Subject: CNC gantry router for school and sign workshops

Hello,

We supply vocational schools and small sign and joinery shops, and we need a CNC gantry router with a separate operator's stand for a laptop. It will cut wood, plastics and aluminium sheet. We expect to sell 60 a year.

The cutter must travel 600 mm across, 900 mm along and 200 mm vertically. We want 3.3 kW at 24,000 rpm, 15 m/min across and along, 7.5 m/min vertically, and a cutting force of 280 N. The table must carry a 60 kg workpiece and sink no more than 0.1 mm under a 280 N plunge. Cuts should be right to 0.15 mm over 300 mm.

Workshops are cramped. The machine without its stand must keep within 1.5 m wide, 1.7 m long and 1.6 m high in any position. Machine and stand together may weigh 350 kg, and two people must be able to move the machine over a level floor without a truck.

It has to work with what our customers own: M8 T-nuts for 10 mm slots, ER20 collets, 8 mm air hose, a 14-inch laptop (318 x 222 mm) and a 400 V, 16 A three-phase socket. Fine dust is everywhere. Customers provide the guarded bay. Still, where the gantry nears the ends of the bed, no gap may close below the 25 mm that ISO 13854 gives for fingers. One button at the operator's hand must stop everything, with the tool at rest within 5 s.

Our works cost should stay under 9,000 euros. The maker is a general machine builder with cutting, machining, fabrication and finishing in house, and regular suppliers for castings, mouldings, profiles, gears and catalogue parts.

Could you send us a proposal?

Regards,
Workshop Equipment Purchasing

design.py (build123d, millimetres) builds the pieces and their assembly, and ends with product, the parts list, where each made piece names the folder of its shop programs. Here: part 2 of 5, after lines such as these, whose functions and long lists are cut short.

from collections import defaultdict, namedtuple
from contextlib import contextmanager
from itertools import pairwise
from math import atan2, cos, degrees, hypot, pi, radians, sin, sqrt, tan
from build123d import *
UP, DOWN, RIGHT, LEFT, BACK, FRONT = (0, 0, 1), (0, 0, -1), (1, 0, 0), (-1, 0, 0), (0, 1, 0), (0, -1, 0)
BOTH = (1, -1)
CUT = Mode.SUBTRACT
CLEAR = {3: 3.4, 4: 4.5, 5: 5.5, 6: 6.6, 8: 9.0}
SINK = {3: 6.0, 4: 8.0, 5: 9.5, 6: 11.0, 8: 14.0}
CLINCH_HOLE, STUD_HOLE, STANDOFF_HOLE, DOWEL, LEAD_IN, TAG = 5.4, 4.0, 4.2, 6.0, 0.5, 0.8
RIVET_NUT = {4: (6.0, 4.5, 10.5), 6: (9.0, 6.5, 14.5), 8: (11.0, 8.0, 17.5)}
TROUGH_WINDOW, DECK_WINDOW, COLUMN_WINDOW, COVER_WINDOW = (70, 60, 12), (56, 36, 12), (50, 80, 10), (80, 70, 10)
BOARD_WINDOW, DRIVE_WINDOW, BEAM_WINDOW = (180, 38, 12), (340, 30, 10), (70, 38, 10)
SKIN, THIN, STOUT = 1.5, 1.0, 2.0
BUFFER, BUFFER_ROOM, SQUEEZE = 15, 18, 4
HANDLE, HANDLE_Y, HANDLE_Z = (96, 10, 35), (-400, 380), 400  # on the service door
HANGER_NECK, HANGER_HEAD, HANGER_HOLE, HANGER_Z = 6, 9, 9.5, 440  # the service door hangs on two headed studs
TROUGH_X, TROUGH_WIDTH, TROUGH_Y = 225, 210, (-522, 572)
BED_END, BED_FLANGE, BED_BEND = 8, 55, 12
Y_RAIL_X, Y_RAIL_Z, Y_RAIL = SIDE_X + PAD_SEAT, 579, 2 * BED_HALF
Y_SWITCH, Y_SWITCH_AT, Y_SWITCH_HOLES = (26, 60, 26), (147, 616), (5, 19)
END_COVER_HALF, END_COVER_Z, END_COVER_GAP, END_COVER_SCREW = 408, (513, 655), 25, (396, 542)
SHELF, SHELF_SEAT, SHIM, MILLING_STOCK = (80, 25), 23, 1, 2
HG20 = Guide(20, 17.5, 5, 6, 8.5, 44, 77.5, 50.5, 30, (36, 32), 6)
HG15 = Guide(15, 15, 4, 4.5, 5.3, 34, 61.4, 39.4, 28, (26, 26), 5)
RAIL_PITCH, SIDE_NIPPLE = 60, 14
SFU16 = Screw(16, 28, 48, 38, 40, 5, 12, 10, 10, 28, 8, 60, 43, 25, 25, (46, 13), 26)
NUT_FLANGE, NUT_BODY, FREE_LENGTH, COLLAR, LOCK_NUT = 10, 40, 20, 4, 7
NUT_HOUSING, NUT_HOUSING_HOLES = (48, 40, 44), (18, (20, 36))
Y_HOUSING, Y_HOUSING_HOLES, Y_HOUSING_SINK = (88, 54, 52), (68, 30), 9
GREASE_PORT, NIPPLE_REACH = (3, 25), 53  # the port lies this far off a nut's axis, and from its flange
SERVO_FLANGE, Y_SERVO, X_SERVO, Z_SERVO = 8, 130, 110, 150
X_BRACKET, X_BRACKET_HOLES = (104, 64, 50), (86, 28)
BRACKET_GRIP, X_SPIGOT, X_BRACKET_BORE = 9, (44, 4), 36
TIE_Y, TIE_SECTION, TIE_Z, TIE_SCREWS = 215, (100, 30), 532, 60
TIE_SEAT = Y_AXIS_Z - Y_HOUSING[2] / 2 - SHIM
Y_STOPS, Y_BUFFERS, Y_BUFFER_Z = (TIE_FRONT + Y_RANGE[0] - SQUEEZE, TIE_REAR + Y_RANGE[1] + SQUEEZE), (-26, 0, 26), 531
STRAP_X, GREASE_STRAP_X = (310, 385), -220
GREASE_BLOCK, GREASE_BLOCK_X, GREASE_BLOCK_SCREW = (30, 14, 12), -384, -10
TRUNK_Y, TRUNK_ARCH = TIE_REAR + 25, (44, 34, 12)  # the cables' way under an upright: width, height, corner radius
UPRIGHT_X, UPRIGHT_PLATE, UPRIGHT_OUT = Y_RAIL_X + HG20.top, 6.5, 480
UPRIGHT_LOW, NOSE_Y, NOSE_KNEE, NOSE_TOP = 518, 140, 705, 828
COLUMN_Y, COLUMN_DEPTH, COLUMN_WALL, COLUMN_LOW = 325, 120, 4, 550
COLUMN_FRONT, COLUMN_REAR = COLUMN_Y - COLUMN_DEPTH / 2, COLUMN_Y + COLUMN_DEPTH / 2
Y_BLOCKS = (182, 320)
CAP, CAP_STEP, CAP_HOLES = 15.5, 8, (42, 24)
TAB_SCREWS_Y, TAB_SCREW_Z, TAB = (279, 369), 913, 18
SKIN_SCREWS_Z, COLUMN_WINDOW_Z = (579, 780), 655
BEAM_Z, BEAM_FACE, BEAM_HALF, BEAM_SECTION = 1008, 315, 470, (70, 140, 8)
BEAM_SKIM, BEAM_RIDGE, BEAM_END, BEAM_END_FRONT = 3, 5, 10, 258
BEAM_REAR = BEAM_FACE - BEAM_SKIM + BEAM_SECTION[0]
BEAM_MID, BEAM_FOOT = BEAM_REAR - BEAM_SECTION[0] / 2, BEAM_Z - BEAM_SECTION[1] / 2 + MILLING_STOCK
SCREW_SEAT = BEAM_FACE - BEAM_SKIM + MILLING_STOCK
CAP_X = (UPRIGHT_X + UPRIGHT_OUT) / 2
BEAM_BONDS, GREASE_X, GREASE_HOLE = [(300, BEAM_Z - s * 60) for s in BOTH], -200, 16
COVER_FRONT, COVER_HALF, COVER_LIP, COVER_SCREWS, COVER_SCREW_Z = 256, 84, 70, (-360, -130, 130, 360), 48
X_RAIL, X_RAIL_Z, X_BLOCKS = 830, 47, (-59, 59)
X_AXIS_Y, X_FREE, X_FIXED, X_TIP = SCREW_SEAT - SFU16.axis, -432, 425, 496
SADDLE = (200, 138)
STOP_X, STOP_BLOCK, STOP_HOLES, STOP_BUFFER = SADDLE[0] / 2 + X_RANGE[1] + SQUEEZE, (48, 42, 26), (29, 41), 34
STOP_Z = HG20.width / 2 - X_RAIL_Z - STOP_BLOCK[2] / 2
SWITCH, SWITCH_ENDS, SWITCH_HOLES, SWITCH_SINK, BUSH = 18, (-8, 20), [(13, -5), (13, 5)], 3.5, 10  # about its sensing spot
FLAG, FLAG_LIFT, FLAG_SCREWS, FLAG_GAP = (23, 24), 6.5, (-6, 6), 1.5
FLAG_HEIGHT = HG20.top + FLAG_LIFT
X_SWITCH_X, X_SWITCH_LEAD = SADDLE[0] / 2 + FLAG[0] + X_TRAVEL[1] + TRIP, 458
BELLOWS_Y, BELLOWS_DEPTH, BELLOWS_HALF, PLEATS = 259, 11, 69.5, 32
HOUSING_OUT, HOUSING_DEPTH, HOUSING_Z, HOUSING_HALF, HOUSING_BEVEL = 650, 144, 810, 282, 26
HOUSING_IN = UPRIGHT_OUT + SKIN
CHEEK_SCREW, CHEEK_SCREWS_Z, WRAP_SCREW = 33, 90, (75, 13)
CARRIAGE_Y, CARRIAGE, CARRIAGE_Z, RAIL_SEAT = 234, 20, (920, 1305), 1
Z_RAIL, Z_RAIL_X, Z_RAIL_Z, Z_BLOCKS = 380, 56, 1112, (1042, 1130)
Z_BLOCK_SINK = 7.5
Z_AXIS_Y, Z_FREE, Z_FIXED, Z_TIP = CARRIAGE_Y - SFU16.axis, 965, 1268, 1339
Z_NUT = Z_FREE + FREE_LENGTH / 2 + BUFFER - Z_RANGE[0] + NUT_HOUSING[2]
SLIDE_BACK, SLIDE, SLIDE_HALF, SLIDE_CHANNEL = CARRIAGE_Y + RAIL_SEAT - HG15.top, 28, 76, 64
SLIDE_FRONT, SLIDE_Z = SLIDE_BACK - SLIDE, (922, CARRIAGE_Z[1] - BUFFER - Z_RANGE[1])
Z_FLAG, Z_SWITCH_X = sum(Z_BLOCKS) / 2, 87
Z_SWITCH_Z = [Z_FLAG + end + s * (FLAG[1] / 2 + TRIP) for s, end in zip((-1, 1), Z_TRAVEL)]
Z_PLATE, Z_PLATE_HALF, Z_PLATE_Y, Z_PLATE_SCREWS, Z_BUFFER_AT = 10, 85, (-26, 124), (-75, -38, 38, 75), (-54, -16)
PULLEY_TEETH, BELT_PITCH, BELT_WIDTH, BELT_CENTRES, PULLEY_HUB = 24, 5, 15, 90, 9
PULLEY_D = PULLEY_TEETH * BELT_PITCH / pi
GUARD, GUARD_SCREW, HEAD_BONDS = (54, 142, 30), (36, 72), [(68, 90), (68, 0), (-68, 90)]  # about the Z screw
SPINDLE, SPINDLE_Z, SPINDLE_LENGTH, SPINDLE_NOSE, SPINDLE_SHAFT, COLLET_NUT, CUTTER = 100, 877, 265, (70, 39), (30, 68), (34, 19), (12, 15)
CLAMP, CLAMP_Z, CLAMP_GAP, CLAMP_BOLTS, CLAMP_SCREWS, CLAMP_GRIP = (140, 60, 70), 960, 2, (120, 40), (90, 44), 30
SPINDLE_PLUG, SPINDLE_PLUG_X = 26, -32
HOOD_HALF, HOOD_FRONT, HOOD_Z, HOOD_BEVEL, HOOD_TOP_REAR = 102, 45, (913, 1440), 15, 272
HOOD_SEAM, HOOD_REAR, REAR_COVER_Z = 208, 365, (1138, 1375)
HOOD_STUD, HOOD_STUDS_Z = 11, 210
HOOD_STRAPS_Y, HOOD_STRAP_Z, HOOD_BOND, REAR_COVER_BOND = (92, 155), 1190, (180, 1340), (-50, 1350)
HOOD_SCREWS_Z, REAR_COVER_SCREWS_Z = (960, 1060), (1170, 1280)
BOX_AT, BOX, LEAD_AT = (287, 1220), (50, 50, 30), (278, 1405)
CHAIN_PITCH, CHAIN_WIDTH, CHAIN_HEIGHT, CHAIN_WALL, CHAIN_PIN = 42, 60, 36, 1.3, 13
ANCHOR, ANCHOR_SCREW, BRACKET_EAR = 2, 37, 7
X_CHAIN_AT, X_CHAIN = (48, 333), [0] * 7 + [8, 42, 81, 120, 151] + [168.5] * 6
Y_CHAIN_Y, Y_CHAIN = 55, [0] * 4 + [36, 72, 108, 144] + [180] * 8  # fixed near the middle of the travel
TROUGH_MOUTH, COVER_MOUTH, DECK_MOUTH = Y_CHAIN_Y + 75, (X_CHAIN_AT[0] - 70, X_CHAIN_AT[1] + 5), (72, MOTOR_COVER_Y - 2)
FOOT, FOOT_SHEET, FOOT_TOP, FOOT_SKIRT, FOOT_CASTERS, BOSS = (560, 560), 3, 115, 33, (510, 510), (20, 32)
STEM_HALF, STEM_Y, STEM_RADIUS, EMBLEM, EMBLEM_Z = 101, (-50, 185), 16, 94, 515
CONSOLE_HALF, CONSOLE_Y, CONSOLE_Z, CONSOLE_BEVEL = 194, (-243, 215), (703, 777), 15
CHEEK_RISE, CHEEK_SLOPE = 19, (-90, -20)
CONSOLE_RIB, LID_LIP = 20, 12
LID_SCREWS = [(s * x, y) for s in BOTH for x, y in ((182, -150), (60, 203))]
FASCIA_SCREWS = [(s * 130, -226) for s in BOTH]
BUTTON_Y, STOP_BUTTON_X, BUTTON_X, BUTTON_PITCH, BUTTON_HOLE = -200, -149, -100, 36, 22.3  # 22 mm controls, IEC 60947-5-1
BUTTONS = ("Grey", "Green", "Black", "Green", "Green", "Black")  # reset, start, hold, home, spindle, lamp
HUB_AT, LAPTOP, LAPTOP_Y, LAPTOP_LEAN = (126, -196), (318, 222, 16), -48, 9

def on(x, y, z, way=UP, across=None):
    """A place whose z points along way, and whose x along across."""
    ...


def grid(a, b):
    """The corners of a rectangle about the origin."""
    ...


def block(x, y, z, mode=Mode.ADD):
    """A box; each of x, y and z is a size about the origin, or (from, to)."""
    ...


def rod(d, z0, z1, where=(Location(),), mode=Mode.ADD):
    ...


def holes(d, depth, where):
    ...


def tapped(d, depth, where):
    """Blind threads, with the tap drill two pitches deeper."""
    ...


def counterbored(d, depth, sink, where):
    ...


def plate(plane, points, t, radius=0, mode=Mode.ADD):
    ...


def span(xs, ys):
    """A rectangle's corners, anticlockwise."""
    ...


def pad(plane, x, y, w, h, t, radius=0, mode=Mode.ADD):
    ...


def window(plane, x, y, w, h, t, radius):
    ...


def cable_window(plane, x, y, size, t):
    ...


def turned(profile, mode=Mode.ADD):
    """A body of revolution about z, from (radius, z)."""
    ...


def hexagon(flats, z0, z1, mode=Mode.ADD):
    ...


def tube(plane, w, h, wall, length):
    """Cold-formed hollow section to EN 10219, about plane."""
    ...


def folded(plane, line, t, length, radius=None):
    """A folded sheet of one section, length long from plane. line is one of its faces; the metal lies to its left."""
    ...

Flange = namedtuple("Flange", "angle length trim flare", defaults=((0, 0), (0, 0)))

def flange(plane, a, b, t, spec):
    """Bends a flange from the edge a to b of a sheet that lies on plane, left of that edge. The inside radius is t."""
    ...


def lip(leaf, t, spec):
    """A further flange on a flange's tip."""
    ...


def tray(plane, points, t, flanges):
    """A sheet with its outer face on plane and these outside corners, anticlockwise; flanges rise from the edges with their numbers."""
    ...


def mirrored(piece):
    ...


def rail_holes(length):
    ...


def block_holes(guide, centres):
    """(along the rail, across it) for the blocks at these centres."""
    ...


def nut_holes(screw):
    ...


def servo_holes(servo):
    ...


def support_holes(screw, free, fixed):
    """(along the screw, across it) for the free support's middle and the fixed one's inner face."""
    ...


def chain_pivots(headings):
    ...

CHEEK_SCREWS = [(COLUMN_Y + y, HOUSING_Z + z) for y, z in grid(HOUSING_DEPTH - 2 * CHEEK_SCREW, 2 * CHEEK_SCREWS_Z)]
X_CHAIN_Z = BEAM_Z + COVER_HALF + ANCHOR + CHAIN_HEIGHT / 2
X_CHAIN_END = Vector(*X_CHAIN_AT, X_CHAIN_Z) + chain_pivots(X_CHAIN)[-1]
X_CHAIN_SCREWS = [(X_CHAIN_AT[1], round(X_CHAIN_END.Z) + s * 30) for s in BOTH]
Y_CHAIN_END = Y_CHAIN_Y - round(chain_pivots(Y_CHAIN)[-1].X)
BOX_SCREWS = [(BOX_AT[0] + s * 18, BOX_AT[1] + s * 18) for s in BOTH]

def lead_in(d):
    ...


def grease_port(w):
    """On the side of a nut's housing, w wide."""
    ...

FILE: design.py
def make_belt_guard():
    """About the Z screw, on the motor's plate."""
    (w, length, height), middle, (screw_x, screw_y) = GUARD, BELT_CENTRES / 2, GUARD_SCREW
    wall, end = Flange(90, height - 2 * THIN), Flange(90, height - 1, trim=(1, 1))
    with BuildPart() as part:
        leaves = tray(Plane.YX.offset(-height), span((middle - length / 2, middle + length / 2), (-w / 2, w / 2)), THIN, {0: wall, 1: end, 2: wall, 3: end})
        front, rear = (leaves[0].width / 2 + s * (screw_y - middle) - 15 for s in BOTH)
        lip(leaves[0], THIN, Flange(-90, 18, trim=(front, rear)))
        lip(leaves[2], THIN, Flange(-90, 18, trim=(rear, front)))
        holes(CLEAR[4], THIN, [on(s * screw_x, screw_y, THIN) for s in BOTH])
    return part.part


def make_stop_block():
    """Its buffer stands in a notch, whose cheeks are the saddle's solid stop."""
    (length, height, w), notch = STOP_BLOCK, BUFFER - SQUEEZE
    with BuildPart() as part:
        block((0, length), w, (0, height))
        block((0, notch), BUFFER_ROOM, (0, height), CUT)
        counterbored(5, height, 7, [on(x, 0, height) for x in STOP_HOLES])
        tapped(5, 9, [on(notch, 0, STOP_BUFFER, LEFT)])
    return part.part


# ---------------------------------------------------------------- gantry

Y_BUFFER_SEATS = [on(x, s * (TIE_SECTION[0] / 2 + SQUEEZE - BUFFER), Y_BUFFER_Z - TIE_Z, (0, s, 0)) for s in BOTH for x in Y_BUFFERS]


def make_cross_tie():
    """Deep enough not to twist under the screw's thrust; the Y buffers are sunk in its edges."""
    (w, t), seat = TIE_SECTION, TIE_SEAT - TIE_Z
    with BuildPart() as part:
        block(2 * UPRIGHT_X, w, t)
        block(Y_HOUSING[0] + 2, w, (seat, t / 2), CUT)
        tapped(8, 20, [on(x, y, seat) for x, y in grid(*Y_HOUSING_HOLES)])
        holes(CLEAR[4], t, [on(TROUGH_X + s * ANCHOR_SCREW, Y_CHAIN_END - TIE_Y, t / 2) for s in BOTH])
        for s in BOTH:
            tapped(8, 18, [on(s * UPRIGHT_X, k * TIE_SCREWS / 2, 0, (s, 0, 0)) for k in BOTH])
            holes(DOWEL, 15, [on(s * UPRIGHT_X, 0, 0, (s, 0, 0))])
        rod(BUFFER_ROOM, 0, BUFFER, Y_BUFFER_SEATS, CUT)
        tapped(5, 9, Y_BUFFER_SEATS)
        tapped(4, 10, [on(x, w / 2, 0, BACK) for x in STRAP_X] + [on(x, -w / 2, 0, FRONT) for x in (GREASE_STRAP_X, GREASE_BLOCK_X + GREASE_BLOCK_SCREW)])
    return part.part


def nose(inset, top):
    """An upright's outline in y and z, about its column and the Y rail."""
    points = [(NOSE_Y + inset, UPRIGHT_LOW), (COLUMN_REAR, UPRIGHT_LOW), (COLUMN_REAR, top), (COLUMN_FRONT, top), (COLUMN_FRONT, NOSE_TOP - 1.5 * inset), (NOSE_Y + inset, NOSE_KNEE - inset / 2)]
    return [(y - COLUMN_Y, z - Y_RAIL_Z) for y, z in points]


def on_upright(x, y, z, way=RIGHT):
    return on(x, y - COLUMN_Y, z - Y_RAIL_Z, way)


def make_upright_plate_right():
    """Its inner face is ground after welding, as the seat of two guide blocks and the tie."""
    t, (width, height, radius) = UPRIGHT_PLATE, TRUNK_ARCH
    with BuildPart() as part:
        plate(Plane.YZ, nose(2, BEAM_FOOT - CAP), t)
        window(Plane.YZ, TRUNK_Y - COLUMN_Y, UPRIGHT_LOW - Y_RAIL_Z, width, 2 * height, t, radius)  # cable way
        holes(CLEAR[5], t, [on_upright(t, y, Y_RAIL_Z + z) for y, z in block_holes(HG20, Y_BLOCKS)])
        holes(CLEAR[8], t, [on_upright(t, TIE_Y + s * TIE_SCREWS / 2, TIE_Z) for s in BOTH])
        holes(DOWEL, t, [on_upright(t, TIE_Y, TIE_Z)])
        holes(CLEAR[4], t, [on_upright(t, Y_SWITCH_AT[0] + y, Y_SWITCH_AT[1]) for y in Y_SWITCH_HOLES])
        holes(4, t, [on_upright(t, y, TAB_SCREW_Z) for y in TAB_SCREWS_Y])
    return part.part


def make_upright_plate_left():
    return mirrored(make_upright_plate_right())


def make_upright_column():
    """A channel, welded on the plate to make a box."""
    depth, half, t = UPRIGHT_OUT - UPRIGHT_X - UPRIGHT_PLATE, COLUMN_DEPTH / 2, COLUMN_WALL
    with BuildPart() as part:
        folded(Plane.XY.offset(COLUMN_LOW - Y_RAIL_Z), [(0, -half), (depth, -half), (depth, half), (0, half)], t, BEAM_FOOT - CAP - COLUMN_LOW)
        for y, z in grid(*HG20.holes):  # for the key, on either side of the machine
            window(Plane.YZ.offset(depth - t), y, z, SINK[6] + 2 * (COLUMN_Y - Y_BLOCKS[1]), SINK[6], t, 5)
        holes(4, t, [on_upright(depth, y, z) for y, z in CHEEK_SCREWS + [(COLUMN_Y, z) for z in SKIN_SCREWS_Z]])
        cable_window(Plane.YZ.offset(depth - t), 0, COLUMN_WINDOW_Z - Y_RAIL_Z, COLUMN_WINDOW, t)
    return part.part


def make_upright_cap():
    """The beam stands on its rear; the saddle and the lower guide blocks run over the step in front."""
    with BuildPart() as part:
        block(UPRIGHT_OUT - UPRIGHT_X, COLUMN_DEPTH, (-CAP, 0))
        block(UPRIGHT_OUT - UPRIGHT_X, (-COLUMN_DEPTH / 2, BEAM_FACE - BEAM_SKIM - COLUMN_Y), (-CAP_STEP, 0), CUT)
        holes(8, CAP, [on(x, BEAM_MID - COLUMN_Y + y, 0) for x, y in grid(*CAP_HOLES)])
        holes(DOWEL, CAP, [on(0, BEAM_MID - COLUMN_Y, 0)])
    return part.part


def make_upright_cover_left():
    """Skin of the column, and the sloping nose over the front guide block."""
    width = HOUSING_IN - UPRIGHT_X
    with BuildPart() as part:
        tray(Plane.YZ, nose(0, BEAM_Z - COVER_HALF - 1), SKIN, {4: Flange(90, width, trim=(5, 0.4)), 5: Flange(90, width, trim=(0.4, 0))})
        holes(CLEAR[4], SKIN, [on_upright(SKIN, y, z) for y, z in CHEEK_SCREWS + [(COLUMN_Y, z) for z in SKIN_SCREWS_Z]])
        window(Plane.YZ, COLUMN_DEPTH / 2, COLUMN_WINDOW_Z - Y_RAIL_Z, COLUMN_DEPTH + COLUMN_WINDOW[0] + 10, COLUMN_WINDOW[1] + 10, SKIN, 10)  # open behind, to come off round the cables
    return part.part


def make_upright_cover_right():
    return mirrored(make_upright_cover_left())


def make_beam():
    """y counts from the rail seats. Seats and feet are milled after welding; two ridges are left as shoulders for the rails and the screw's supports."""
    depth, height, wall = BEAM_SECTION
    mid, rear, rail_edge, foot = BEAM_MID - BEAM_FACE, BEAM_REAR - BEAM_FACE, X_RAIL_Z - HG20.width / 2, BEAM_FOOT - BEAM_Z
    face = lambda x, z, y=0: on(x, y, z, FRONT)
    feet = [(s * CAP_X + u, mid + v) for s in BOTH for u, v in grid(*CAP_HOLES)]
    with BuildPart() as part:
        tube(Plane((0, mid, 0), x_dir=BACK, z_dir=RIGHT), depth, height, wall, 2 * BEAM_HALF)
        block(2 * BEAM_HALF, (-BEAM_SKIM, SCREW_SEAT - BEAM_FACE), (-SFU16.width / 2, rail_edge - BEAM_RIDGE), CUT)
        for s in BOTH:
            block(2 * BEAM_HALF, (-BEAM_SKIM, 0), (s * rail_edge, s * height), CUT)
            block((s * (UPRIGHT_X - 2), s * BEAM_HALF), (0, rear), (-height / 2, foot), CUT)
        holes(5, wall, [face(x, s * X_RAIL_Z) for x in rail_holes(X_RAIL) for s in BOTH] + [face(s * (STOP_X + x), STOP_Z) for x in STOP_HOLES for s in BOTH])
        holes(6, wall, [face(x, z, SCREW_SEAT - BEAM_FACE) for x, z in support_holes(SFU16, X_FREE, X_FIXED)])
        holes(3, wall, [face(s * (X_SWITCH_X + x), X_RAIL_Z + z) for x, z in SWITCH_HOLES for s in BOTH])
        holes(BUSH, wall, [face(s * X_SWITCH_LEAD, X_RAIL_Z) for s in BOTH])
        holes(5, wall, [on(x, rear, s * COVER_SCREW_Z, BACK) for x in COVER_SCREWS for s in BOTH])
        holes(CLEAR[8], wall, [on(x, y, foot, DOWN) for x, y in feet])
        holes(SINK[8], wall, [on(x, y, height / 2) for x, y in feet])  # for the key
        holes(DOWEL, wall, [on(s * CAP_X, mid, foot, DOWN) for s in BOTH])
        holes(SINK[4], wall, [on(s * CAP_X, mid, height / 2) for s in BOTH])  # for the pin's drift
        cable_window(Plane.XY.offset(height / 2 - wall), COVER_MOUTH[0], mid, BEAM_WINDOW, wall)
    return part.part


def make_beam_end():
    """About its outer face, which is faced, bored and tapped in the set-up of the screw's seat."""
    half, inner = BEAM_Z - BEAM_FOOT - 1, Plane.XY.offset(-BEAM_END)
    with BuildPart() as part:
        plate(inner, span((BEAM_END_FRONT - X_AXIS_Y, BEAM_REAR - X_AXIS_Y), (-half, half)), BEAM_END, 3)
        holes(X_SPIGOT[0], BEAM_END, [Location()])
        lead_in(X_SPIGOT[0])
        holes(6, BEAM_END, [on(y, z, 0) for z, y in grid(*X_BRACKET_HOLES)])
        holes(4, BEAM_END, [on(y - X_AXIS_Y, z - BEAM_Z, 0) for y, z in BEAM_BONDS])
        window(inner, BEAM_MID + 2 - X_AXIS_Y, 0, 46, 110, BEAM_END, 10)
    return part.part


def beam_cover():
    front, rear, half = COVER_FRONT - BEAM_FACE, BEAM_REAR + SKIN - BEAM_FACE, HOUSING_IN - 0.5
    folded(Plane.YZ.offset(-half), [(rear, COVER_SCREW_Z - 8), (rear, COVER_HALF), (front, COVER_HALF), (front, COVER_LIP)], SKIN, 2 * half)
    holes(CLEAR[5], SKIN, [on(x, rear, COVER_SCREW_Z, BACK) for x in COVER_SCREWS])
    holes(GREASE_HOLE, SKIN, [on(GREASE_X, -SIDE_NIPPLE, COVER_HALF)])  # the X blocks are run under it to be greased


def make_beam_top_cover():
    x, y = X_CHAIN_AT[0], X_CHAIN_AT[1] - BEAM_FACE
    with BuildPart() as part:
        beam_cover()
        holes(CLINCH_HOLE, SKIN, [on(x, y + s * ANCHOR_SCREW, COVER_HALF) for s in BOTH])
        cable_window(Plane.XY.offset(COVER_HALF - SKIN), COVER_MOUTH[0], COVER_MOUTH[1] - BEAM_FACE, COVER_WINDOW, SKIN)
    return part.part


def make_beam_bottom_cover():
    """Two tabs at each end are screwed to the uprights."""
    edge, under = UPRIGHT_X - 2 * SKIN, Plane.XY.offset(COVER_HALF - SKIN)
    with BuildPart() as part:
        beam_cover()
        holes(GREASE_HOLE, SKIN, [on(-GREASE_X, X_AXIS_Y + GREASE_PORT[0] - BEAM_FACE, COVER_HALF)])  # for the X nut's nipple
        for s in BOTH:
            block((s * edge, s * HOUSING_IN), (COLUMN_FRONT - 1 - BEAM_FACE, BEAM_SECTION[0] + SKIN), (0, COVER_HALF), CUT)
            for y in (y - BEAM_FACE for y in TAB_SCREWS_Y):
                flange(under, (s * edge, y - s * TAB / 2), (s * edge, y + s * TAB / 2), SKIN, Flange(90, TAB + SKIN))
                holes(CLEAR[4], SKIN, [on(s * UPRIGHT_X, y, BEAM_Z - TAB_SCREW_Z, (s, 0, 0))])
    return part.part


def make_housing_cheek():
    """Front or rear of an end housing; turned over, it serves on either side."""
    w, h, c = HOUSING_OUT - SKIN - HOUSING_IN, HOUSING_HALF - SKIN, HOUSING_BEVEL - 2
    reach = CHEEK_SCREWS_Z + 20
    with BuildPart() as part:
        tray(Plane.XY, [(0, -h), (w - c, -h), (w, c - h), (w, h - c), (w - c, h), (0, h)], SKIN,
             {0: Flange(90, 22, trim=(2, 6)), 2: Flange(90, 14, trim=(6, 6)), 4: Flange(90, 22, trim=(6, 2)),
              5: Flange(90, CHEEK_SCREW + 9, trim=(h - reach, h - reach))})
        for s in BOTH:
            block((0, 2 * SKIN), (s * reach, s * (h - 2 * SKIN)), (0, SKIN))
        holes(CLEAR[4], SKIN, [on(0, s * CHEEK_SCREWS_Z, CHEEK_SCREW, LEFT) for s in BOTH])
        holes(CLINCH_HOLE, SKIN, [on(WRAP_SCREW[0], s * h, WRAP_SCREW[1], (0, s, 0)) for s in BOTH])
    return part.part


def make_housing_cover():
    w, h, c, depth = HOUSING_OUT - HOUSING_IN, HOUSING_HALF, HOUSING_BEVEL, HOUSING_DEPTH - 2 * SKIN
    with BuildPart() as part:
        folded(Plane.XZ.offset(-depth / 2), [(0, -h), (w - c, -h), (w, c - h), (w, h - c), (w - c, h), (0, h)], SKIN, depth)
        holes(CLEAR[4], SKIN, [on(WRAP_SCREW[0], k * (HOUSING_DEPTH / 2 - WRAP_SCREW[1]), s * h, (0, 0, s)) for s in BOTH for k in BOTH])
    return part.part


# ---------------------------------------------------------------- head; plates lie on their backs, x across and y up

X_BLOCK_SCREWS = [(x, s * X_RAIL_Z + z) for x, z in block_holes(HG20, X_BLOCKS) for s in BOTH]
Z_BLOCK_SCREWS = [(s * Z_RAIL_X + x, z) for z, x in block_holes(HG15, Z_BLOCKS) for s in BOTH]
SADDLE_THICK = BEAM_FACE - HG20.top - CARRIAGE_Y - CARRIAGE
SADDLE_WEB = X_AXIS_Y - NUT_HOUSING[1] / 2 - SHIM - CARRIAGE_Y - CARRIAGE
SLIDE_WEB = Z_AXIS_Y - NUT_HOUSING[1] / 2 - SHIM - SLIDE_FRONT
X_NUT_SCREWS = [(x - NUT_HOUSING[2] / 2, s * NUT_HOUSING_HOLES[0]) for x in NUT_HOUSING_HOLES[1] for s in BOTH]
Z_NUT_SCREWS = [(s * NUT_HOUSING_HOLES[0], Z_NUT - z) for z in NUT_HOUSING_HOLES[1] for s in BOTH]


def make_saddle():
    with BuildPart() as part:
        pad(Plane.XY, 0, 0, *SADDLE, SADDLE_THICK, 2)
        block(SADDLE[0], NUT_HOUSING[0] + 2, (0, SADDLE_THICK - SADDLE_WEB), CUT)
        holes(CLEAR[5], SADDLE_THICK, [on(x, y, SADDLE_THICK) for x, y in X_BLOCK_SCREWS])
        counterbored(5, SADDLE_WEB, 6, [on(x, y, SADDLE_THICK) for x, y in X_NUT_SCREWS])
        tapped(4, 9, [on(s * SADDLE[0] / 2, X_RAIL_Z + y, FLAG_LIFT, (s, 0, 0)) for s in BOTH for y in FLAG_SCREWS])
    return part.part


def make_switch_flag():
    """Steel, on each end of the saddle and on the Z slide's side; it runs over a limit switch's sensing spot as the rated travel is left."""
    (reach, width), low = FLAG, SWITCH + FLAG_GAP - FLAG_HEIGHT
    with BuildPart() as part:
        folded(Plane.XZ.offset(-width / 2), [(0, FLAG_LIFT), (0, low), (reach, low)], SKIN, width)
        holes(CLEAR[4], SKIN, [on(SKIN, y, 0, RIGHT) for y in FLAG_SCREWS])
    return part.part


def make_carriage_plate():
    half, t = HOOD_HALF - SKIN, CARRIAGE
    low, top = (z - BEAM_Z for z in CARRIAGE_Z)
    with BuildPart() as part:
        block(2 * half, (low, top), (0, t))
        for s in BOTH:
            block((s * (Z_RAIL_X - HG15.width / 2), s * (Z_RAIL_X + HG15.width / 2 + 1)), (low, top), (t - RAIL_SEAT, t), CUT)
            tapped(4, 12, [on(s * Z_RAIL_X, Z_RAIL_Z - BEAM_Z + y, t - RAIL_SEAT) for y in rail_holes(Z_RAIL)])
            tapped(4, 9, [on(s * half, z - BEAM_Z, t / 2, (s, 0, 0)) for z in HOOD_SCREWS_Z + REAR_COVER_SCREWS_Z])
        counterbored(5, t, 6.5, [on(x, y, t) for x, y in X_BLOCK_SCREWS])
        tapped(6, 12, [on(x, z - BEAM_Z, t) for z, x in support_holes(SFU16, Z_FREE, Z_FIXED)])
        tapped(3, 8, [on(Z_SWITCH_X + x, z + y - BEAM_Z, t) for z in Z_SWITCH_Z for y, x in SWITCH_HOLES])
        tapped(6, 12, [on(x, top, t / 2, BACK) for x in Z_PLATE_SCREWS])
    return part.part


def make_z_slide():
    """About the pivot pin, on which the spindle is set square."""
    ends = tuple(z - CLAMP_Z for z in SLIDE_Z)
    with BuildPart() as part:
        plate(Plane.XY, span((-SLIDE_HALF, SLIDE_HALF), ends), SLIDE, 2)
        block(SLIDE_CHANNEL, ends, (0, SLIDE - SLIDE_WEB), CUT)
        counterbored(4, SLIDE, Z_BLOCK_SINK, [on(x, z - CLAMP_Z, SLIDE) for x, z in Z_BLOCK_SCREWS])
        holes(CLEAR[5], SLIDE_WEB, [on(x, z - CLAMP_Z, SLIDE) for x, z in Z_NUT_SCREWS])
        counterbored(8, SLIDE, 9, [on(x, y, 0, DOWN) for x, y in grid(*CLAMP_SCREWS)])
        holes(DOWEL, SLIDE_WEB, [on(0, 0, SLIDE)])
        tapped(4, 9, [on(SLIDE_HALF, Z_FLAG + y - CLAMP_Z, SLIDE_BACK - CARRIAGE_Y + FLAG_HEIGHT, RIGHT) for y in FLAG_SCREWS])
    return part.part


def clamp_half():
    """Half of the split clamp, about the spindle's axis."""
    w, depth, height = CLAMP
    plate(Plane.XY.offset(-height / 2), span((-w / 2, w / 2), (CLAMP_GAP / 2, depth)), height)
    rod(SPINDLE, -height / 2, height / 2, mode=CUT)


def make_spindle_clamp():
    with BuildPart() as part:
        clamp_half()
        tapped(8, 20, [on(x, CLAMP_GAP / 2, z, FRONT) for x, z in grid(*CLAMP_BOLTS)])
        tapped(8, 18, [on(x, CLAMP[1], z, BACK) for x, z in grid(*CLAMP_SCREWS)])
        holes(DOWEL, 6, [on(0, CLAMP[1], 0, BACK)])
    return part.part


def make_clamp_cap():
    with BuildPart() as part:
        clamp_half()
        counterbored(8, CLAMP[1], CLAMP[1] - CLAMP_GAP / 2 - CLAMP_GRIP, [on(x, CLAMP[1], z, BACK) for x, z in grid(*CLAMP_BOLTS)])
    return part.part


HOOD_FACE, HOOD_MID, HOOD_REACH = HOOD_HALF - HOOD_BEVEL, sum(HOOD_Z) / 2, (HOOD_Z[1] - HOOD_Z[0]) / 2


def make_hood_front():
    """Front and top in one, about the middle of the front."""
    slope, mitre = HOOD_BEVEL * sqrt(2) - 1, 2 - HOOD_BEVEL
    with BuildPart() as part:
        tray(Plane.YX.offset(-HOOD_REACH), span((0, HOOD_TOP_REAR - HOOD_FRONT), (-HOOD_FACE, HOOD_FACE)), SKIN,
             {0: Flange(45, slope, trim=(1, 0), flare=(mitre, 0)), 2: Flange(45, slope, trim=(0, 1), flare=(0, mitre)), 3: Flange(90, 2 * HOOD_REACH)})
        holes(STUD_HOLE, SKIN, [on(x, 0, z, FRONT) for x, z in grid(2 * (HOOD_FACE - HOOD_STUD), 2 * HOOD_STUDS_Z)])
    return part.part


def make_hood_corner():
    """The bevelled post that joins front and side; its origin is where their outer faces would meet."""
    bevel = HOOD_BEVEL - 2 * SKIN * tan(radians(22.5))
    width, tall, short = bevel * sqrt(2), HOOD_REACH - 4, HOOD_REACH - HOOD_BEVEL - 2
    face = Plane((-SKIN - bevel, SKIN, 0), x_dir=UP, z_dir=(-1, 1, 0))
    with BuildPart() as part:
        tray(face, [(-tall, 0), (tall, 0), (short, width), (-short, width)], SKIN, {0: Flange(45, 20, trim=(6, 6)), 2: Flange(45, 20, trim=(6, 6))})
        for s in BOTH:
            holes(CLEAR[4], SKIN, [on(-HOOD_BEVEL - HOOD_STUD, SKIN, s * HOOD_STUDS_Z, FRONT), on(-SKIN, HOOD_BEVEL + HOOD_STUD, s * HOOD_STUDS_Z, RIGHT)])
    return part.part

def hood_side():
    front, seam, rear = HOOD_BEVEL, HOOD_SEAM - HOOD_FRONT, CARRIAGE_Y + CARRIAGE - HOOD_FRONT
    low, top, shoulder = HOOD_BEVEL - HOOD_REACH, HOOD_REACH - HOOD_BEVEL - 0.5, REAR_COVER_SCREWS_Z[1] + 15 - HOOD_MID
    tray(Plane.YZ, [(front, low), (rear, low), (rear, shoulder), (seam + 6, shoulder), (seam + 6, top), (front, top)], SKIN,
         {0: Flange(45, HOOD_BEVEL * sqrt(2) - 1, trim=(1, rear - seam), flare=(0, 0))})
    holes(STUD_HOLE, SKIN, [on(SKIN, HOOD_BEVEL + HOOD_STUD, s * HOOD_STUDS_Z, RIGHT) for s in BOTH])
    holes(CLEAR[4], SKIN, [on(SKIN, rear - CARRIAGE / 2, z - HOOD_MID, RIGHT) for z in HOOD_SCREWS_Z + REAR_COVER_SCREWS_Z])


def make_hood_side_left():
    with BuildPart() as part:
        hood_side()
        holes(GREASE_HOLE, SKIN, [on(SKIN, Z_AXIS_Y + GREASE_PORT[0] - HOOD_FRONT, Z_NUT - GREASE_PORT[1] - HOOD_MID, RIGHT)])  # for the Z nut's nipple
    return part.part


def make_hood_side_right():
    with BuildPart() as part:
        hood_side()
        holes(STUD_HOLE, SKIN, [on(SKIN, y - HOOD_FRONT, z - HOOD_MID, RIGHT) for y, z in (HOOD_BOND, *((y, HOOD_STRAP_Z) for y in HOOD_STRAPS_Y))])
    return mirrored(part.part)


def make_head_rear_cover():
    """Over the Z servo; y counts from its back, z from its lower edge."""
    half, height, depth = HOOD_HALF + SKIN, REAR_COVER_Z[1] - REAR_COVER_Z[0], HOOD_REAR - HOOD_SEAM
    run, rise = HOOD_REAR - HOOD_TOP_REAR - 2, HOOD_Z[1] - 1 - REAR_COVER_Z[1]
    eave = HOOD_Z[1] - HOOD_BEVEL - 1 - REAR_COVER_Z[0]
    side = lambda y, z, s=1: on(s * half, y - HOOD_REAR, z - REAR_COVER_Z[0], (s, 0, 0))
    with BuildPart() as part:
        leaves = tray(Plane.XZ, span((-half, half), (0, height)), SKIN,
                      {1: Flange(90, depth), 2: Flange(round(degrees(atan2(run, rise))), hypot(run, rise) - 24, trim=(1, 1)), 3: Flange(90, depth)})
        roof = leaves[2]
        plate(roof.plane, [(0, roof.length), (roof.width, roof.length), (roof.width - 13, roof.length + 23), (13, roof.length + 23)], SKIN)
        for x in (-half, half - SKIN):
            plate(Plane.YZ.offset(x), [(-depth, height - 4), (-2 * SKIN, height - 4), (-2 * SKIN, height - 2), (-(eave - height) * run / rise - 3, eave), (-depth, eave)], SKIN)
            for k in range(7):
                window(Plane.YZ.offset(x), -depth + 21, 194 + 7.5 * k, 20, 3.5, SKIN, 1.5)
        holes(CLEAR[4], SKIN, [side(CARRIAGE_Y + CARRIAGE / 2, z, s) for z in REAR_COVER_SCREWS_Z for s in BOTH])
        holes(CLINCH_HOLE, SKIN, [side(y, z) for y, z in X_CHAIN_SCREWS + BOX_SCREWS])
        holes(12, SKIN, [side(*LEAD_AT)])
        holes(STUD_HOLE, SKIN, [on(REAR_COVER_BOND[0], 0, REAR_COVER_BOND[1] - REAR_COVER_Z[0], BACK)])
        window(Plane.YZ.offset(half - SKIN), X_CHAIN_AT[1] - 2 - HOOD_REAR, round(X_CHAIN_END.Z) + 2 - REAR_COVER_Z[0], 52, 30, SKIN, 5)
    return part.part


# ---------------------------------------------------------------- pedestal

def make_pedestal_foot():
    skirt = Flange(90, FOOT_SKIRT, trim=(0.5, 0.5))
    with BuildPart() as part:
        tray(Plane.YX, span((-FOOT[1] / 2, FOOT[1] / 2), (-FOOT[0] / 2, FOOT[0] / 2)), FOOT_SHEET, dict.fromkeys(range(4), skirt))
        holes(20.5, FOOT_SHEET, [on(0, sum(STEM_Y) / 2, 0)])  # for the link cable's gland
    return part.part


def make_caster_boss():
    with BuildPart() as part:
        rod(BOSS[0], 0, BOSS[1])
        tapped(10, 20, [on(0, 0, 0, DOWN)])
    return part.part


def make_column_front():
    """Welded to the column's back, and ground flush."""
    front, rear = STEM_Y
    with BuildPart() as part:
        folded(Plane.XY, [(-STEM_HALF, front + 40), (-STEM_HALF, front), (STEM_HALF, front), (STEM_HALF, rear), (STEM_HALF - 40, rear)], SKIN, CONSOLE_Z[0] - FOOT_TOP, STEM_RADIUS)
        holes(EMBLEM - 12, SKIN, [on(0, front, EMBLEM_Z - FOOT_TOP, FRONT)])
    return part.part


def make_column_back():
    front, rear = STEM_Y
    with BuildPart() as part:
        folded(Plane.XY, [(STEM_HALF - 40, rear), (-STEM_HALF, rear), (-STEM_HALF, front + 40)], SKIN, CONSOLE_Z[0] - FOOT_TOP, STEM_RADIUS)
    return part.part


def make_emblem_disc():
    with BuildPart() as part:
        rod(EMBLEM, 0, 3)
    return part.part


def console_plan(inset):
    half, (front, rear), c = CONSOLE_HALF - inset, CONSOLE_Y, CONSOLE_BEVEL - inset / 2
    return [(c - half, front + inset), (half - c, front + inset), (half, front + inset + c), (half, rear - inset), (-half, rear - inset), (-half, front + inset + c)]


def make_console_body():
    """Its sides rise behind as cheeks, and the ends of its rear wall with them; they keep the laptop on."""
    height, (front, rear), start = CONSOLE_Z[1] - CONSOLE_Z[0] - SKIN, CONSOLE_Y, CONSOLE_Y[0] + CONSOLE_BEVEL + 1
    wall = Flange(90, height - 2 * SKIN)
    with BuildPart() as part:
        leaves = tray(Plane.XY, span((-CONSOLE_HALF, CONSOLE_HALF), (start, rear)), SKIN, {1: wall, 2: wall._replace(trim=(1, 1)), 3: wall})
        block(2 * (CONSOLE_HALF - 2 * CONSOLE_BEVEL), (front + 6, start), (0, SKIN))
        width, low = leaves[2][1:]
        for ends in ((0, width / 2 - 82), (width / 2 + 82, width)):
            plate(leaves[2].plane, span(ends, (low, low + 3 * SKIN + CHEEK_RISE)), SKIN)
        lip(leaves[2], SKIN, Flange(90, 22, trim=(width / 2 - 80,) * 2))
        for k, s in ((1, 1), (3, -1)):
            plane, _, low = leaves[k]
            high = low + SKIN + CHEEK_RISE
            u = lambda y: plane.to_local_coords(Vector(0, y, 0)).X
            plate(plane, [(u(CHEEK_SLOPE[0]), low), (u(CHEEK_SLOPE[0]), low + 3 * SKIN), (u(CHEEK_SLOPE[1]), high), (u(rear - 2 * SKIN), high), (u(rear - 2 * SKIN), low)], SKIN)
            for ends, level, width in (((start, CHEEK_SLOPE[0] - 2), low, 22), ((CHEEK_SLOPE[1] + 2, rear - 2 * SKIN), high, 28)):
                a, b = sorted(map(u, ends), reverse=True)
                flange(plane, (a, level), (b, level), SKIN, Flange(90, width))
        holes(CLINCH_HOLE, SKIN, [on(x, y, height) for x, y in LID_SCREWS] + [on(x, y, SKIN) for x, y in FASCIA_SCREWS])
        window(Plane.XY, 0, sum(STEM_Y) / 2, 150, 180, SKIN, 20)  # into the column
    return part.part


def make_console_rib():
    """Across the console's floor, over the column's front: it carries a hand that leans or strikes the stop button."""
    with BuildPart() as part:
        tube(Plane.YZ, CONSOLE_RIB, CONSOLE_RIB, SKIN, 2 * CONSOLE_HALF - 8)
    return part.part


def make_console_fascia():
    half, height = CONSOLE_HALF - CONSOLE_BEVEL, CONSOLE_Z[1] - CONSOLE_Z[0]
    bevel = Flange(45, CONSOLE_BEVEL * sqrt(2))
    with BuildPart() as part:
        tray(Plane.ZX, span((-SKIN, height), (-half, half)), SKIN, {0: bevel, 2: bevel, 3: Flange(90, 26, trim=(1, 1))})
        holes(CLEAR[4], SKIN, [on(x, y - CONSOLE_Y[0], 0) for x, y in FASCIA_SCREWS])
    return part.part


def make_console_lid():
    with BuildPart() as part:
        tray(Plane.YX.offset(-SKIN), [(y, x) for x, y in reversed(console_plan(2))], SKIN, {4: Flange(90, LID_LIP, trim=(6, 6))})
        holes(BUTTON_HOLE, SKIN, [on(x, BUTTON_Y, SKIN) for x in (STOP_BUTTON_X, *(BUTTON_X + k * BUTTON_PITCH for k in range(len(BUTTONS))))])
        holes(CLEAR[4], SKIN, [on(x, y, SKIN) for x, y in LID_SCREWS])
        holes(12, SKIN, [on(*HUB_AT, SKIN)])  # under the USB hub
    return part.part


# ---------------------------------------------------------------- standard parts

def make_cap_screw(d, length):
    head, key = {3: (5.5, 2.5), 4: (7, 3), 5: (8.5, 4), 6: (10, 5), 8: (13, 6)}[d]
    with BuildPart() as part:
        rod(d, -length, 0)
        rod(head, 0, d)
        hexagon(key, 0.45 * d, d, CUT)
    return part.part


def make_button_screw(d, length):
    head, height, key = {3: (5.7, 1.65, 2), 4: (7.6, 2.2, 2.5), 5: (9.5, 2.75, 3), 6: (10.5, 3.3, 4)}[d]
    with BuildPart() as part:
        turned([(0, -length), (d / 2, -length), (d / 2, 0), (head / 2, 0), (head / 2, 0.15 * height), (0.38 * head, 0.65 * height), (0.22 * head, height), (0, height)])
        hexagon(key, 0.35 * height, height, CUT)
    return part.part


def make_pin(d, z0, z1):
    """Set screws and press-in studs."""
    with BuildPart() as part:
        rod(d, z0, z1)
    return part.part


def make_nut(d, flats, height):
    with BuildPart() as part:
        hexagon(flats, 0, height)
        rod(d, 0, height, mode=CUT)
    return part.part


def make_ring(bore, d, height):
    """Ring terminals, press-in standoffs, ring nuts, and spring pins as fitted."""
    with BuildPart() as part:
        rod(d, 0, height)
        rod(bore, 0, height, mode=CUT)
    return part.part


def make_clinch_nut():
    with BuildPart() as part:
        turned([(2, -0.9), (CLINCH_HOLE / 2, -0.9), (CLINCH_HOLE / 2, 0), (3.95, 0), (3.95, 2), (2, 2)])
    return part.part


def make_rivet_nut(d):
    """With a flush head; the bulge that setting raises behind the wall isn't drawn"""
    hole, plain, length = RIVET_NUT[d]
    with BuildPart() as part:
        turned([(d / 2, -length), (hole / 2, -length), (hole / 2, 0), (CLEAR[d] / 2, 0), (CLEAR[d] / 2, -plain), (d / 2, -plain)])
    return part.part


def make_hex_spacer():
    with BuildPart() as part:
        hexagon(8, 0, END_COVER_GAP)
        rod(5, -BED_END, 0)
        holes(5, 10, [on(0, 0, END_COVER_GAP)])
    return part.part


def make_buffer():
    with BuildPart() as part:
        turned([(0, -8), (2.5, -8), (2.5, 0), (BUFFER / 2, 0), (BUFFER / 2, BUFFER - 1), (BUFFER / 2 - 1, BUFFER), (0, BUFFER)])
    return part.part


def make_hanging_stud():
    with BuildPart() as part:
        turned([(0, -10), (2, -10), (2, 0), (HANGER_NECK / 2, 0), (HANGER_NECK / 2, 2), (HANGER_HEAD / 2, 2), (HANGER_HEAD / 2, 4), (HANGER_HEAD / 2 - 1, 5), (0, 5)])
        hexagon(3, 2.5, 5, CUT)
    return part.part


def make_door_handle():
    length, d, height = HANDLE
    feet = [on(s * length / 2, 0, 0, DOWN) for s in BOTH]
    with BuildPart() as part:
        with BuildLine(Plane.XZ):
            FilletPolyline((-length / 2, 0), (-length / 2, height), (length / 2, height), (length / 2, 0), radius=12)
        with BuildSketch(Plane.XY.shift_origin((-length / 2, 0, 0))):
            Circle(d / 2)
        sweep()
        holes(4, 10, feet)
    return part.part


def nipple(z):
    """The outline of a grease nipple to DIN 71412, from its root at z to its tip, as (radius, z)."""
    return [(2, z + 1), (2, z + 3), (3.25, z + 4.5), (3.25, z + 6.5), (2, z + 8), (1, z + 8)]


def make_nipple_extension():
    """It brings the grease point of the X or the Z nut out to a plug in the cover."""
    root = NIPPLE_REACH - 8
    with BuildPart() as part:
        hexagon(8, root - 8, root)
        turned([(1, -6), (3, -6), (3, 0), (3.5, 0), (3.5, root), *nipple(root)])
        rod(2, -6, NIPPLE_REACH, mode=CUT)
    return part.part


def make_grease_union():
    """Push-in, for the Y nut's 4 mm line."""
    with BuildPart() as part:
        hexagon(10, 0, 14)
        rod(6, -6, 0)
        rod(2, -6, 14, mode=CUT)
        holes(4, 10, [on(0, 0, 14)])
    return part.part


def make_grease_block():
    """On the tie's left end, where a gun reaches it under the rail; its line leads to the Y nut."""
    length, w, depth = GREASE_BLOCK
    with BuildPart() as part:
        pad(Plane.XY, 0, 0, length, w, depth, 1)
        turned([(1, depth), (3.5, depth), *nipple(depth)])
        rod(2, depth / 2 - 1, depth, mode=CUT)
        holes(4, length / 2, [on(length / 2, 0, depth / 2, RIGHT)])
        holes(CLEAR[4], depth, [on(GREASE_BLOCK_SCREW, 0, depth)])
    return part.part


# ---------------------------------------------------------------- guides and drives, bought

def rail_section(guide, play=0):
    half = [(10, 0), (10, 4), (7, 6.5), (7, 9.5), (10, 12), (10, 15), (8, 17.5)]
    half = [(u * guide.width / 20 + play, v * guide.height / 17.5 + play * (v > 15)) for u, v in half]
    return half + [(-u, v) for u, v in reversed(half)]


def make_rail(guide, length):
    with BuildPart() as part:
        plate(Plane.YZ.offset(-length / 2), rail_section(guide), length)
        seats = [on(x, 0, guide.height) for x in rail_holes(length)]
        holes(guide.hole, guide.height, seats)
        holes(1.9 * guide.screw, guide.sink, seats)
    return part.part


def make_guide_block(guide, sideways=False):
    """Steel body, two end caps with seals, and a grease nipple on one cap's end or side; its balls aren't drawn"""
    length = guide.block_length
    with BuildPart() as part:
        block(guide.body_length, guide.block_width, (4.6, guide.top))
        block(length, guide.block_width - 1, (4.6, guide.top - 1))
        plate(Plane.YZ.offset(-length / 2), rail_section(guide, 0.04), length, mode=CUT)
        rod(5, 0, 6, [on(length / 2 - 7, (guide.block_width - 1) / 2, SIDE_NIPPLE, BACK) if sideways else on(length / 2, 0, guide.top - 6, RIGHT)])
        holes(guide.screw, guide.thread, [on(x, y, guide.top) for x, y in grid(*guide.holes)])
    return part.part


def journal_end(screw):
    return screw.fixed_length + COLLAR + LOCK_NUT + 1


def make_ball_screw(screw, lead, free, tip):
    """Rolled, with finished ends; z counts from the fixed support."""
    r, shoulder, groove = screw.d / 2, free + screw.bearing_width / 2, free - screw.bearing_width / 2
    track = [p for k in range(1, int((-COLLAR - shoulder) / lead)) for z in [shoulder + k * lead] for p in ((r, z - 1.5), (r - 1.2, z), (r, z + 1.5))]
    end = [(screw.free / 2 - LEAD_IN, groove - 4), (screw.free / 2, groove - 4 + LEAD_IN), (screw.free / 2, groove - 1.1),
           (screw.free / 2 - 0.3, groove - 1.1), (screw.free / 2 - 0.3, groove), (screw.free / 2, groove), (screw.free / 2, shoulder)]
    drive = [(screw.journal / 2, -COLLAR), (screw.journal / 2, journal_end(screw)), (screw.seat / 2, journal_end(screw)), (screw.seat / 2, tip - LEAD_IN), (screw.seat / 2 - LEAD_IN, tip)]
    with BuildPart() as part:
        turned([(0, groove - 4), *end, (r, shoulder), *track, (r, -COLLAR), *drive, (0, tip)])
        block((screw.seat / 2 - 1, screw.seat), screw.seat, (tip - 24, tip), CUT)
    return part.part


def make_ball_nut(screw):
    with BuildPart() as part:
        rod(screw.flange, 0, NUT_FLANGE)
        for s in BOTH:
            block(screw.flange, (s * screw.flats / 2, s * screw.flange), (0, NUT_FLANGE), CUT)
        rod(screw.nut - 0.04, -NUT_BODY, 0)
        rod(screw.d + 0.1, -NUT_BODY, NUT_FLANGE, mode=CUT)
        holes(CLEAR[screw.bolt], NUT_FLANGE, [on(x, y, NUT_FLANGE) for x, y in nut_holes(screw)])
        holes(3, screw.nut / 2, [grease_port(screw.nut)])
    return part.part


def support(screw, z0, z1, rows):
    """A pillow block whose foot lies towards -y."""
    foot, top, half, neck = -screw.axis, screw.height - screw.axis, screw.width / 2, screw.holes[0] / 2 - 6
    shoulder = foot + screw.seat_height + 6.5
    plate(Plane.XY.offset(z0), [(-half, foot), (half, foot), (half, shoulder), (neck, shoulder), (neck, top), (-neck, top), (-neck, shoulder), (-half, shoulder)], z1 - z0)
    counterbored(6, screw.seat_height + 6.5, 6.5, [on(s * screw.holes[0] / 2, shoulder, z, BACK) for s in BOTH for z in rows])


def ball_row(screw, bore, z):
    """An inner ring with its balls."""
    ring, ball = bore / 2 + 2.5, 4.5
    rod(2 * ring, z - screw.bearing_width / 2, z + screw.bearing_width / 2)
    with Locations((0, 0, z)), PolarLocations(ring + ball / 2 - 0.8, 8):
        Sphere(ball / 2)


def make_fixed_support(screw):
    """Housing, outer rings and seals of a BK unit."""
    length = screw.fixed_length
    with BuildPart() as part:
        support(screw, 0, length, [length / 2 + s * screw.holes[1] / 2 for s in BOTH])
        rod(screw.journal + 5.1, 0, length, mode=CUT)
        rod(screw.journal + 12.5, length / 2 - screw.bearing_width + 1, length / 2 + screw.bearing_width - 1, mode=CUT)
    return part.part


def make_fixed_bearing(screw):
    """The angular-contact pair, with a collar on each side."""
    with BuildPart() as part:
        rod(screw.journal + 5, -COLLAR, screw.fixed_length + COLLAR)
        for s in BOTH:
            ball_row(screw, screw.journal, (screw.fixed_length + s * screw.bearing_width) / 2)
        rod(screw.journal, -COLLAR, screw.fixed_length + COLLAR, mode=CUT)
    return part.part


def make_free_support(screw):
    half = screw.bearing_width / 2
    with BuildPart() as part:
        support(screw, -FREE_LENGTH / 2, FREE_LENGTH / 2, [0])
        rod(screw.free + 5.1, -half, half, mode=CUT)
        rod(screw.free + 12.5, 1 - half, half - 1, mode=CUT)
        for s in BOTH:
            rod(screw.bearing - 2, s * half, s * FREE_LENGTH / 2, mode=CUT)
    return part.part


def make_free_bearing(screw):
    with BuildPart() as part:
        ball_row(screw, screw.free, 0)
        rod(screw.free - 0.02, -screw.bearing_width / 2, screw.bearing_width / 2, mode=CUT)
    return part.part


def make_lock_nut(screw):
    with BuildPart() as part:
        pad(Plane.XY, 0, 0, screw.journal + 7, screw.journal + 7, LOCK_NUT, 3)
        rod(screw.journal, 0, LOCK_NUT, mode=CUT)
    return part.part


def make_circlip(screw):
    with BuildPart() as part:
        rod(screw.free + 4, -1, 0)
        rod(screw.free - 0.6, -1, 0, mode=CUT)
        block((0, screw.free), 2, (-1, 0), CUT)
    return part.part


def coupling_screws(size):
    d, length, screw = size
    return [on(-0.35 * d, 4, s * 0.3 * length, BACK) for s in BOTH]


def make_coupling(size, screw, servo):
    """Jaw coupling with slit clamping hubs, drawn as one"""
    d, length, bolt = size
    with BuildPart() as part:
        rod(d, -length / 2, length / 2)
        rod(screw.seat, -length / 2, -1.5, mode=CUT)
        rod(servo.shaft, 1.5, length / 2, mode=CUT)
        with PolarLocations(d / 2, 6, start_angle=30):
            Box(3, d / 6, length / 4, mode=CUT)
        for s in BOTH:
            block((-d, 0), 1.5, (s * length / 2, s * length / 7), CUT)
        rod(SINK[bolt], 0, d, coupling_screws(size), CUT)
        holes(CLEAR[bolt], 4, coupling_screws(size))
        holes(bolt, d, coupling_screws(size))
    return part.part


def servo_plugs(servo, length):
    """Where the power and the encoder cables leave."""
    return [(servo.flange / 2 + 14, 0, 48 - length), (servo.flange / 2 + 14, 0, 16 - length)]


def make_servo(servo, length):
    """Case with stator, encoder cap and two keyed plugs; the flange lies on z = 0."""
    side = servo.flange
    with BuildPart() as part:
        pad(Plane.XY.offset(-length + 28), 0, 0, side, side, length - 28, 4)
        pad(Plane.XY.offset(-length), 0, 0, side - 2, side - 2, 28, 8)
        for x, y in servo_holes(servo):
            window(Plane.XY.offset(-length), 1.12 * x, 1.12 * y, side / 3.4, side / 3.4, length - SERVO_FLANGE, 5)
        rod(servo.spigot - 0.04, 0, 3)
        holes(CLEAR[servo.screw], SERVO_FLANGE, [on(x, y, 0) for x, y in servo_holes(servo)])
        for x, y, z in servo_plugs(servo, length):
            block((side / 2 - 2, x), 20, (z - 9, z + 9))
        rod(servo.shaft + 0.1, 8 - length, 3, mode=CUT)
        rod(0.55 * side + 1, 44 - length, -15, mode=CUT)
        rod(0.5 * side + 1, 10 - length, 16 - length, mode=CUT)
    return part.part


def make_servo_rotor(servo, length):
    """Shaft, magnets and encoder disc."""
    with BuildPart() as part:
        rod(servo.shaft, 9 - length, servo.reach)
        chamfer(part.edges().sort_by(Axis.Z)[-1], LEAD_IN)
        rod(0.55 * servo.flange, 44.1 - length, -15.1)
        rod(0.5 * servo.flange, 12 - length, 14 - length)
        block((servo.shaft / 2 - 1, servo.shaft), servo.shaft, (8, servo.reach), CUT)
    return part.part


BELT_SEAT = PULLEY_D / 2 - 0.57  # HTD 5M


def make_pulley(bore):
    top = PULLEY_HUB + BELT_WIDTH + 1
    with BuildPart() as part:
        rod(2 * BELT_SEAT, PULLEY_HUB, top)
        with Locations((0, 0, (PULLEY_HUB + top) / 2)), PolarLocations(BELT_SEAT - 0.55, PULLEY_TEETH):
            Cylinder(1.6, top - PULLEY_HUB, mode=CUT)
        rod(28, 0, PULLEY_HUB)
        rod(42, PULLEY_HUB - 1, PULLEY_HUB)
        rod(42, top, top + 1)
        rod(bore, 0, top + 1, mode=CUT)
        holes(4, 14, [on(14, 0, 4, RIGHT)])
    return part.part


def make_belt():
    """Its teeth are drawn on the free runs only"""
    with BuildPart() as part:
        with BuildSketch():
            SlotCenterToCenter(BELT_CENTRES, 2 * BELT_SEAT + 3.5)
            SlotCenterToCenter(BELT_CENTRES, 2 * BELT_SEAT, mode=CUT)
            with GridLocations(BELT_PITCH, 2 * BELT_SEAT - 1, 13, 2):
                Circle(1.5)
        extrude(amount=BELT_WIDTH)
    return part.part


def sensing_ring(place):
    holes(12, 0.3, [place])
    rod(10, -0.3, 0, [place])


def make_switch():
    """It senses through its top, at the ring; its screws' heads are sunk, so that a flag runs over them."""
    with BuildPart() as part:
        block(SWITCH_ENDS, SWITCH, (0, SWITCH))
        sensing_ring(on(0, 0, SWITCH))
        counterbored(3, SWITCH, SWITCH_SINK, [on(x, y, SWITCH) for x, y in SWITCH_HOLES])
    return part.part


def make_y_switch():
    """It senses at the ring in the middle of its inner face, which passes a dog at each end of the travel, 2 mm off; the bed's side stays out of its range."""
    depth, length, height = Y_SWITCH
    with BuildPart() as part:
        pad(Plane.YZ.offset(-depth), 0, 0, length, height, depth, 2)
        sensing_ring(on(-depth, 0, 0, LEFT))
        holes(4, 9, [on(0, y, 0, RIGHT) for y in Y_SWITCH_HOLES])
    return part.part


# ---------------------------------------------------------------- spindle, bought; z counts from the body's lower face

COLLET_MOUTH = -SPINDLE_SHAFT[1] - COLLET_NUT[1]
COLLET_CONE = [(10.5, COLLET_MOUTH + 7), (7, COLLET_MOUTH + 32)]  # ER20


def make_spindle():
    """Stator, bearing housings and fan cowl."""
    r, (nose_d, nose), top = SPINDLE / 2, SPINDLE_NOSE, SPINDLE_LENGTH
    with BuildPart() as part:
        turned([(15.05, -nose), (nose_d / 2 - 1, -nose), (nose_d / 2, 1 - nose), (nose_d / 2, 0), (r - 1, 0), (r, 1), (r, 23), (r - 0.5, 23.5), (r, 24), (r, top - 5), (r - 5, top), (0, top),
                (0, top - 12), (42, top - 12), (42, top - 40), (15.05, top - 40), (15.05, 185), (24.5, 185), (24.5, 35), (15.05, 35)])
        with Locations((0, 0, top - 6)), PolarLocations(32, 12):
            Box(16, 6, 12, mode=CUT)
        rod(SPINDLE_PLUG, top, top + SPINDLE_PLUG, [on(SPINDLE_PLUG_X, 0, 0)])
        holes(LANES["spindle"][0], SPINDLE_PLUG / 2, [on(SPINDLE_PLUG_X, 0, top + SPINDLE_PLUG)])  # the plug's gland grips the cable
    return part.part


def make_spindle_rotor():
    (d, reach), top = SPINDLE_SHAFT, SPINDLE_LENGTH
    with BuildPart() as part:
        turned([(0, COLLET_MOUTH + 45), (7, COLLET_MOUTH + 45), *reversed(COLLET_CONE), (12.5, COLLET_MOUTH + 7), (12.5, -reach + 12), (d / 2, -reach + 15),
                (d / 2, 35.1), (24, 35.1), (24, 184.9), (d / 2, 184.9), (d / 2, top - 16), (0, top - 16)])
        with Locations((0, 0, top - 27)), PolarLocations(26, 6):
            Box(26, 2, 18)
        for s in BOTH:
            block((s * 13.5, s * d), d, (-reach + 16, -reach + 26), CUT)  # spanner flats
    return part.part


def make_collet():
    with BuildPart() as part:
        turned([(CUTTER[0] / 2, COLLET_MOUTH), (8, COLLET_MOUTH), (10.5, COLLET_MOUTH + 4), *COLLET_CONE, (CUTTER[0] / 2, COLLET_CONE[1][1])])
        block((0, 11), 0.6, (COLLET_MOUTH, COLLET_MOUTH + 32), CUT)
    return part.part


def make_collet_nut():
    d, height = COLLET_NUT
    with BuildPart() as part:
        turned([(8, 0), (d / 2 - 3, 0), (d / 2, 3), (d / 2, height), (12.5, height), (12.5, 5), (10.5, 5), (10.5, 4)])
        with PolarLocations(d / 2, 6):
            Box(4, d / 2, 20, mode=CUT)
    return part.part


def make_cutter():
    """A right-hand round-nose bit with two straight flutes."""
    r, reach = CUTTER[0] / 2, CUTTER[1]
    with BuildPart() as part:
        rod(2 * r, r - reach, 30)
        with Locations((0, 0, r - reach)):
            Sphere(r)
        for s in BOTH:
            block((s * 1.2, s * r), (0, -s * r), (-reach, -3), CUT)
    return part.part


# ---------------------------------------------------------------- chains and bellows, bought

def chain(headings):
    """Links that roll one way, drawn as one thin-walled piece"""
    half, h, t = CHAIN_WIDTH / 2, CHAIN_HEIGHT, CHAIN_WALL
    with BuildPart() as link:
        for s in BOTH:
            for pivot, x, y in ((0, (0, 22), half), (CHAIN_PITCH, (20, CHAIN_PITCH), half - t + 0.1)):
                block(x, (s * y, s * (y - t)), h)
                rod(h, -t, 0, [on(pivot, s * y, 0, (0, s, 0))])
            block((8, 34), 2 * (half - t), (s * h / 2, s * (h / 2 - t)))
            holes(CHAIN_PIN, 0.6, [on(0, s * half, 0, (0, s, 0))])
    with Locations(*[Pos(p) * Rot(0, -heading, 0) for p, heading in zip(chain_pivots(headings), headings)]):
        add(link.part)


def make_x_chain():
    """Its moving end has a flange for the head's side."""
    end, face = chain_pivots(X_CHAIN)[-1], HOOD_HALF + SKIN - X_CHAIN_AT[0]
    level = round(X_CHAIN_END.Z) - X_CHAIN_Z
    with BuildPart() as part:
        chain(X_CHAIN)
        block((face - 20, face), CHAIN_WIDTH, (end.Z - 30, end.Z + 30), CUT)
        block((face, face + CHAIN_WALL), CHAIN_WIDTH, (level - 37, level + 37))
        block((face, face + CHAIN_WALL), CHAIN_WIDTH - 5, (level - 14, level + 19), CUT)
        holes(CLEAR[4], CHAIN_WALL, [on(face + CHAIN_WALL, 0, z - X_CHAIN_Z, RIGHT) for y, z in X_CHAIN_SCREWS])
    return part.part


def make_y_chain():
    """It ends under the tie, at the two pins that its bracket clips on; behind it the cables have room to turn."""
    end = chain_pivots(Y_CHAIN)[-1]
    with BuildPart() as part:
        chain(Y_CHAIN)
        rod(CHAIN_PIN, -CHAIN_WALL, 0, [on(end.X, s * CHAIN_WIDTH / 2, end.Z, (0, s, 0)) for s in BOTH])
    return part.part


def make_chain_anchor(ear, hole):
    """The cables are strapped to its comb."""
    half = CHAIN_WIDTH / 2
    with BuildPart() as part:
        pad(Plane.XY, 0, 0, 30, 2 * ANCHOR_SCREW + 12, ear, 3)
        block(30, CHAIN_WIDTH + 2 * ANCHOR, (0, CHAIN_HEIGHT - 6))
        block(30, 2 * half, (ANCHOR, CHAIN_HEIGHT), CUT)
        with Locations((-19, 0, ANCHOR / 2)), GridLocations(0, 10, 1, 5):
            Box(8, 6, ANCHOR)
        holes(hole, ear, [on(0, s * ANCHOR_SCREW, ear) for s in BOTH])
    return part.part


def make_bellows():
    """Pleated cloth between the saddle and the beam's end."""
    length, t = BEAM_HALF - SADDLE[0] / 2, 0.8
    zigzag = [(1 + k * (length - 2) / (2 * PLEATS), (BELLOWS_DEPTH - t) * (k % 2)) for k in range(2 * PLEATS + 1)]
    with BuildPart() as part:
        plate(Plane.XY.offset(-BELLOWS_HALF), zigzag + [(x, y + t) for x, y in reversed(zigzag)], 2 * BELLOWS_HALF)
        for x in (0, length - 1):
            block((x, x + 1), (0, BELLOWS_DEPTH), 2 * BELLOWS_HALF)
    return part.part


# ---------------------------------------------------------------- casters, bought; the mounting face is z = 0

Caster = namedtuple("Caster", "wheel width height trail")
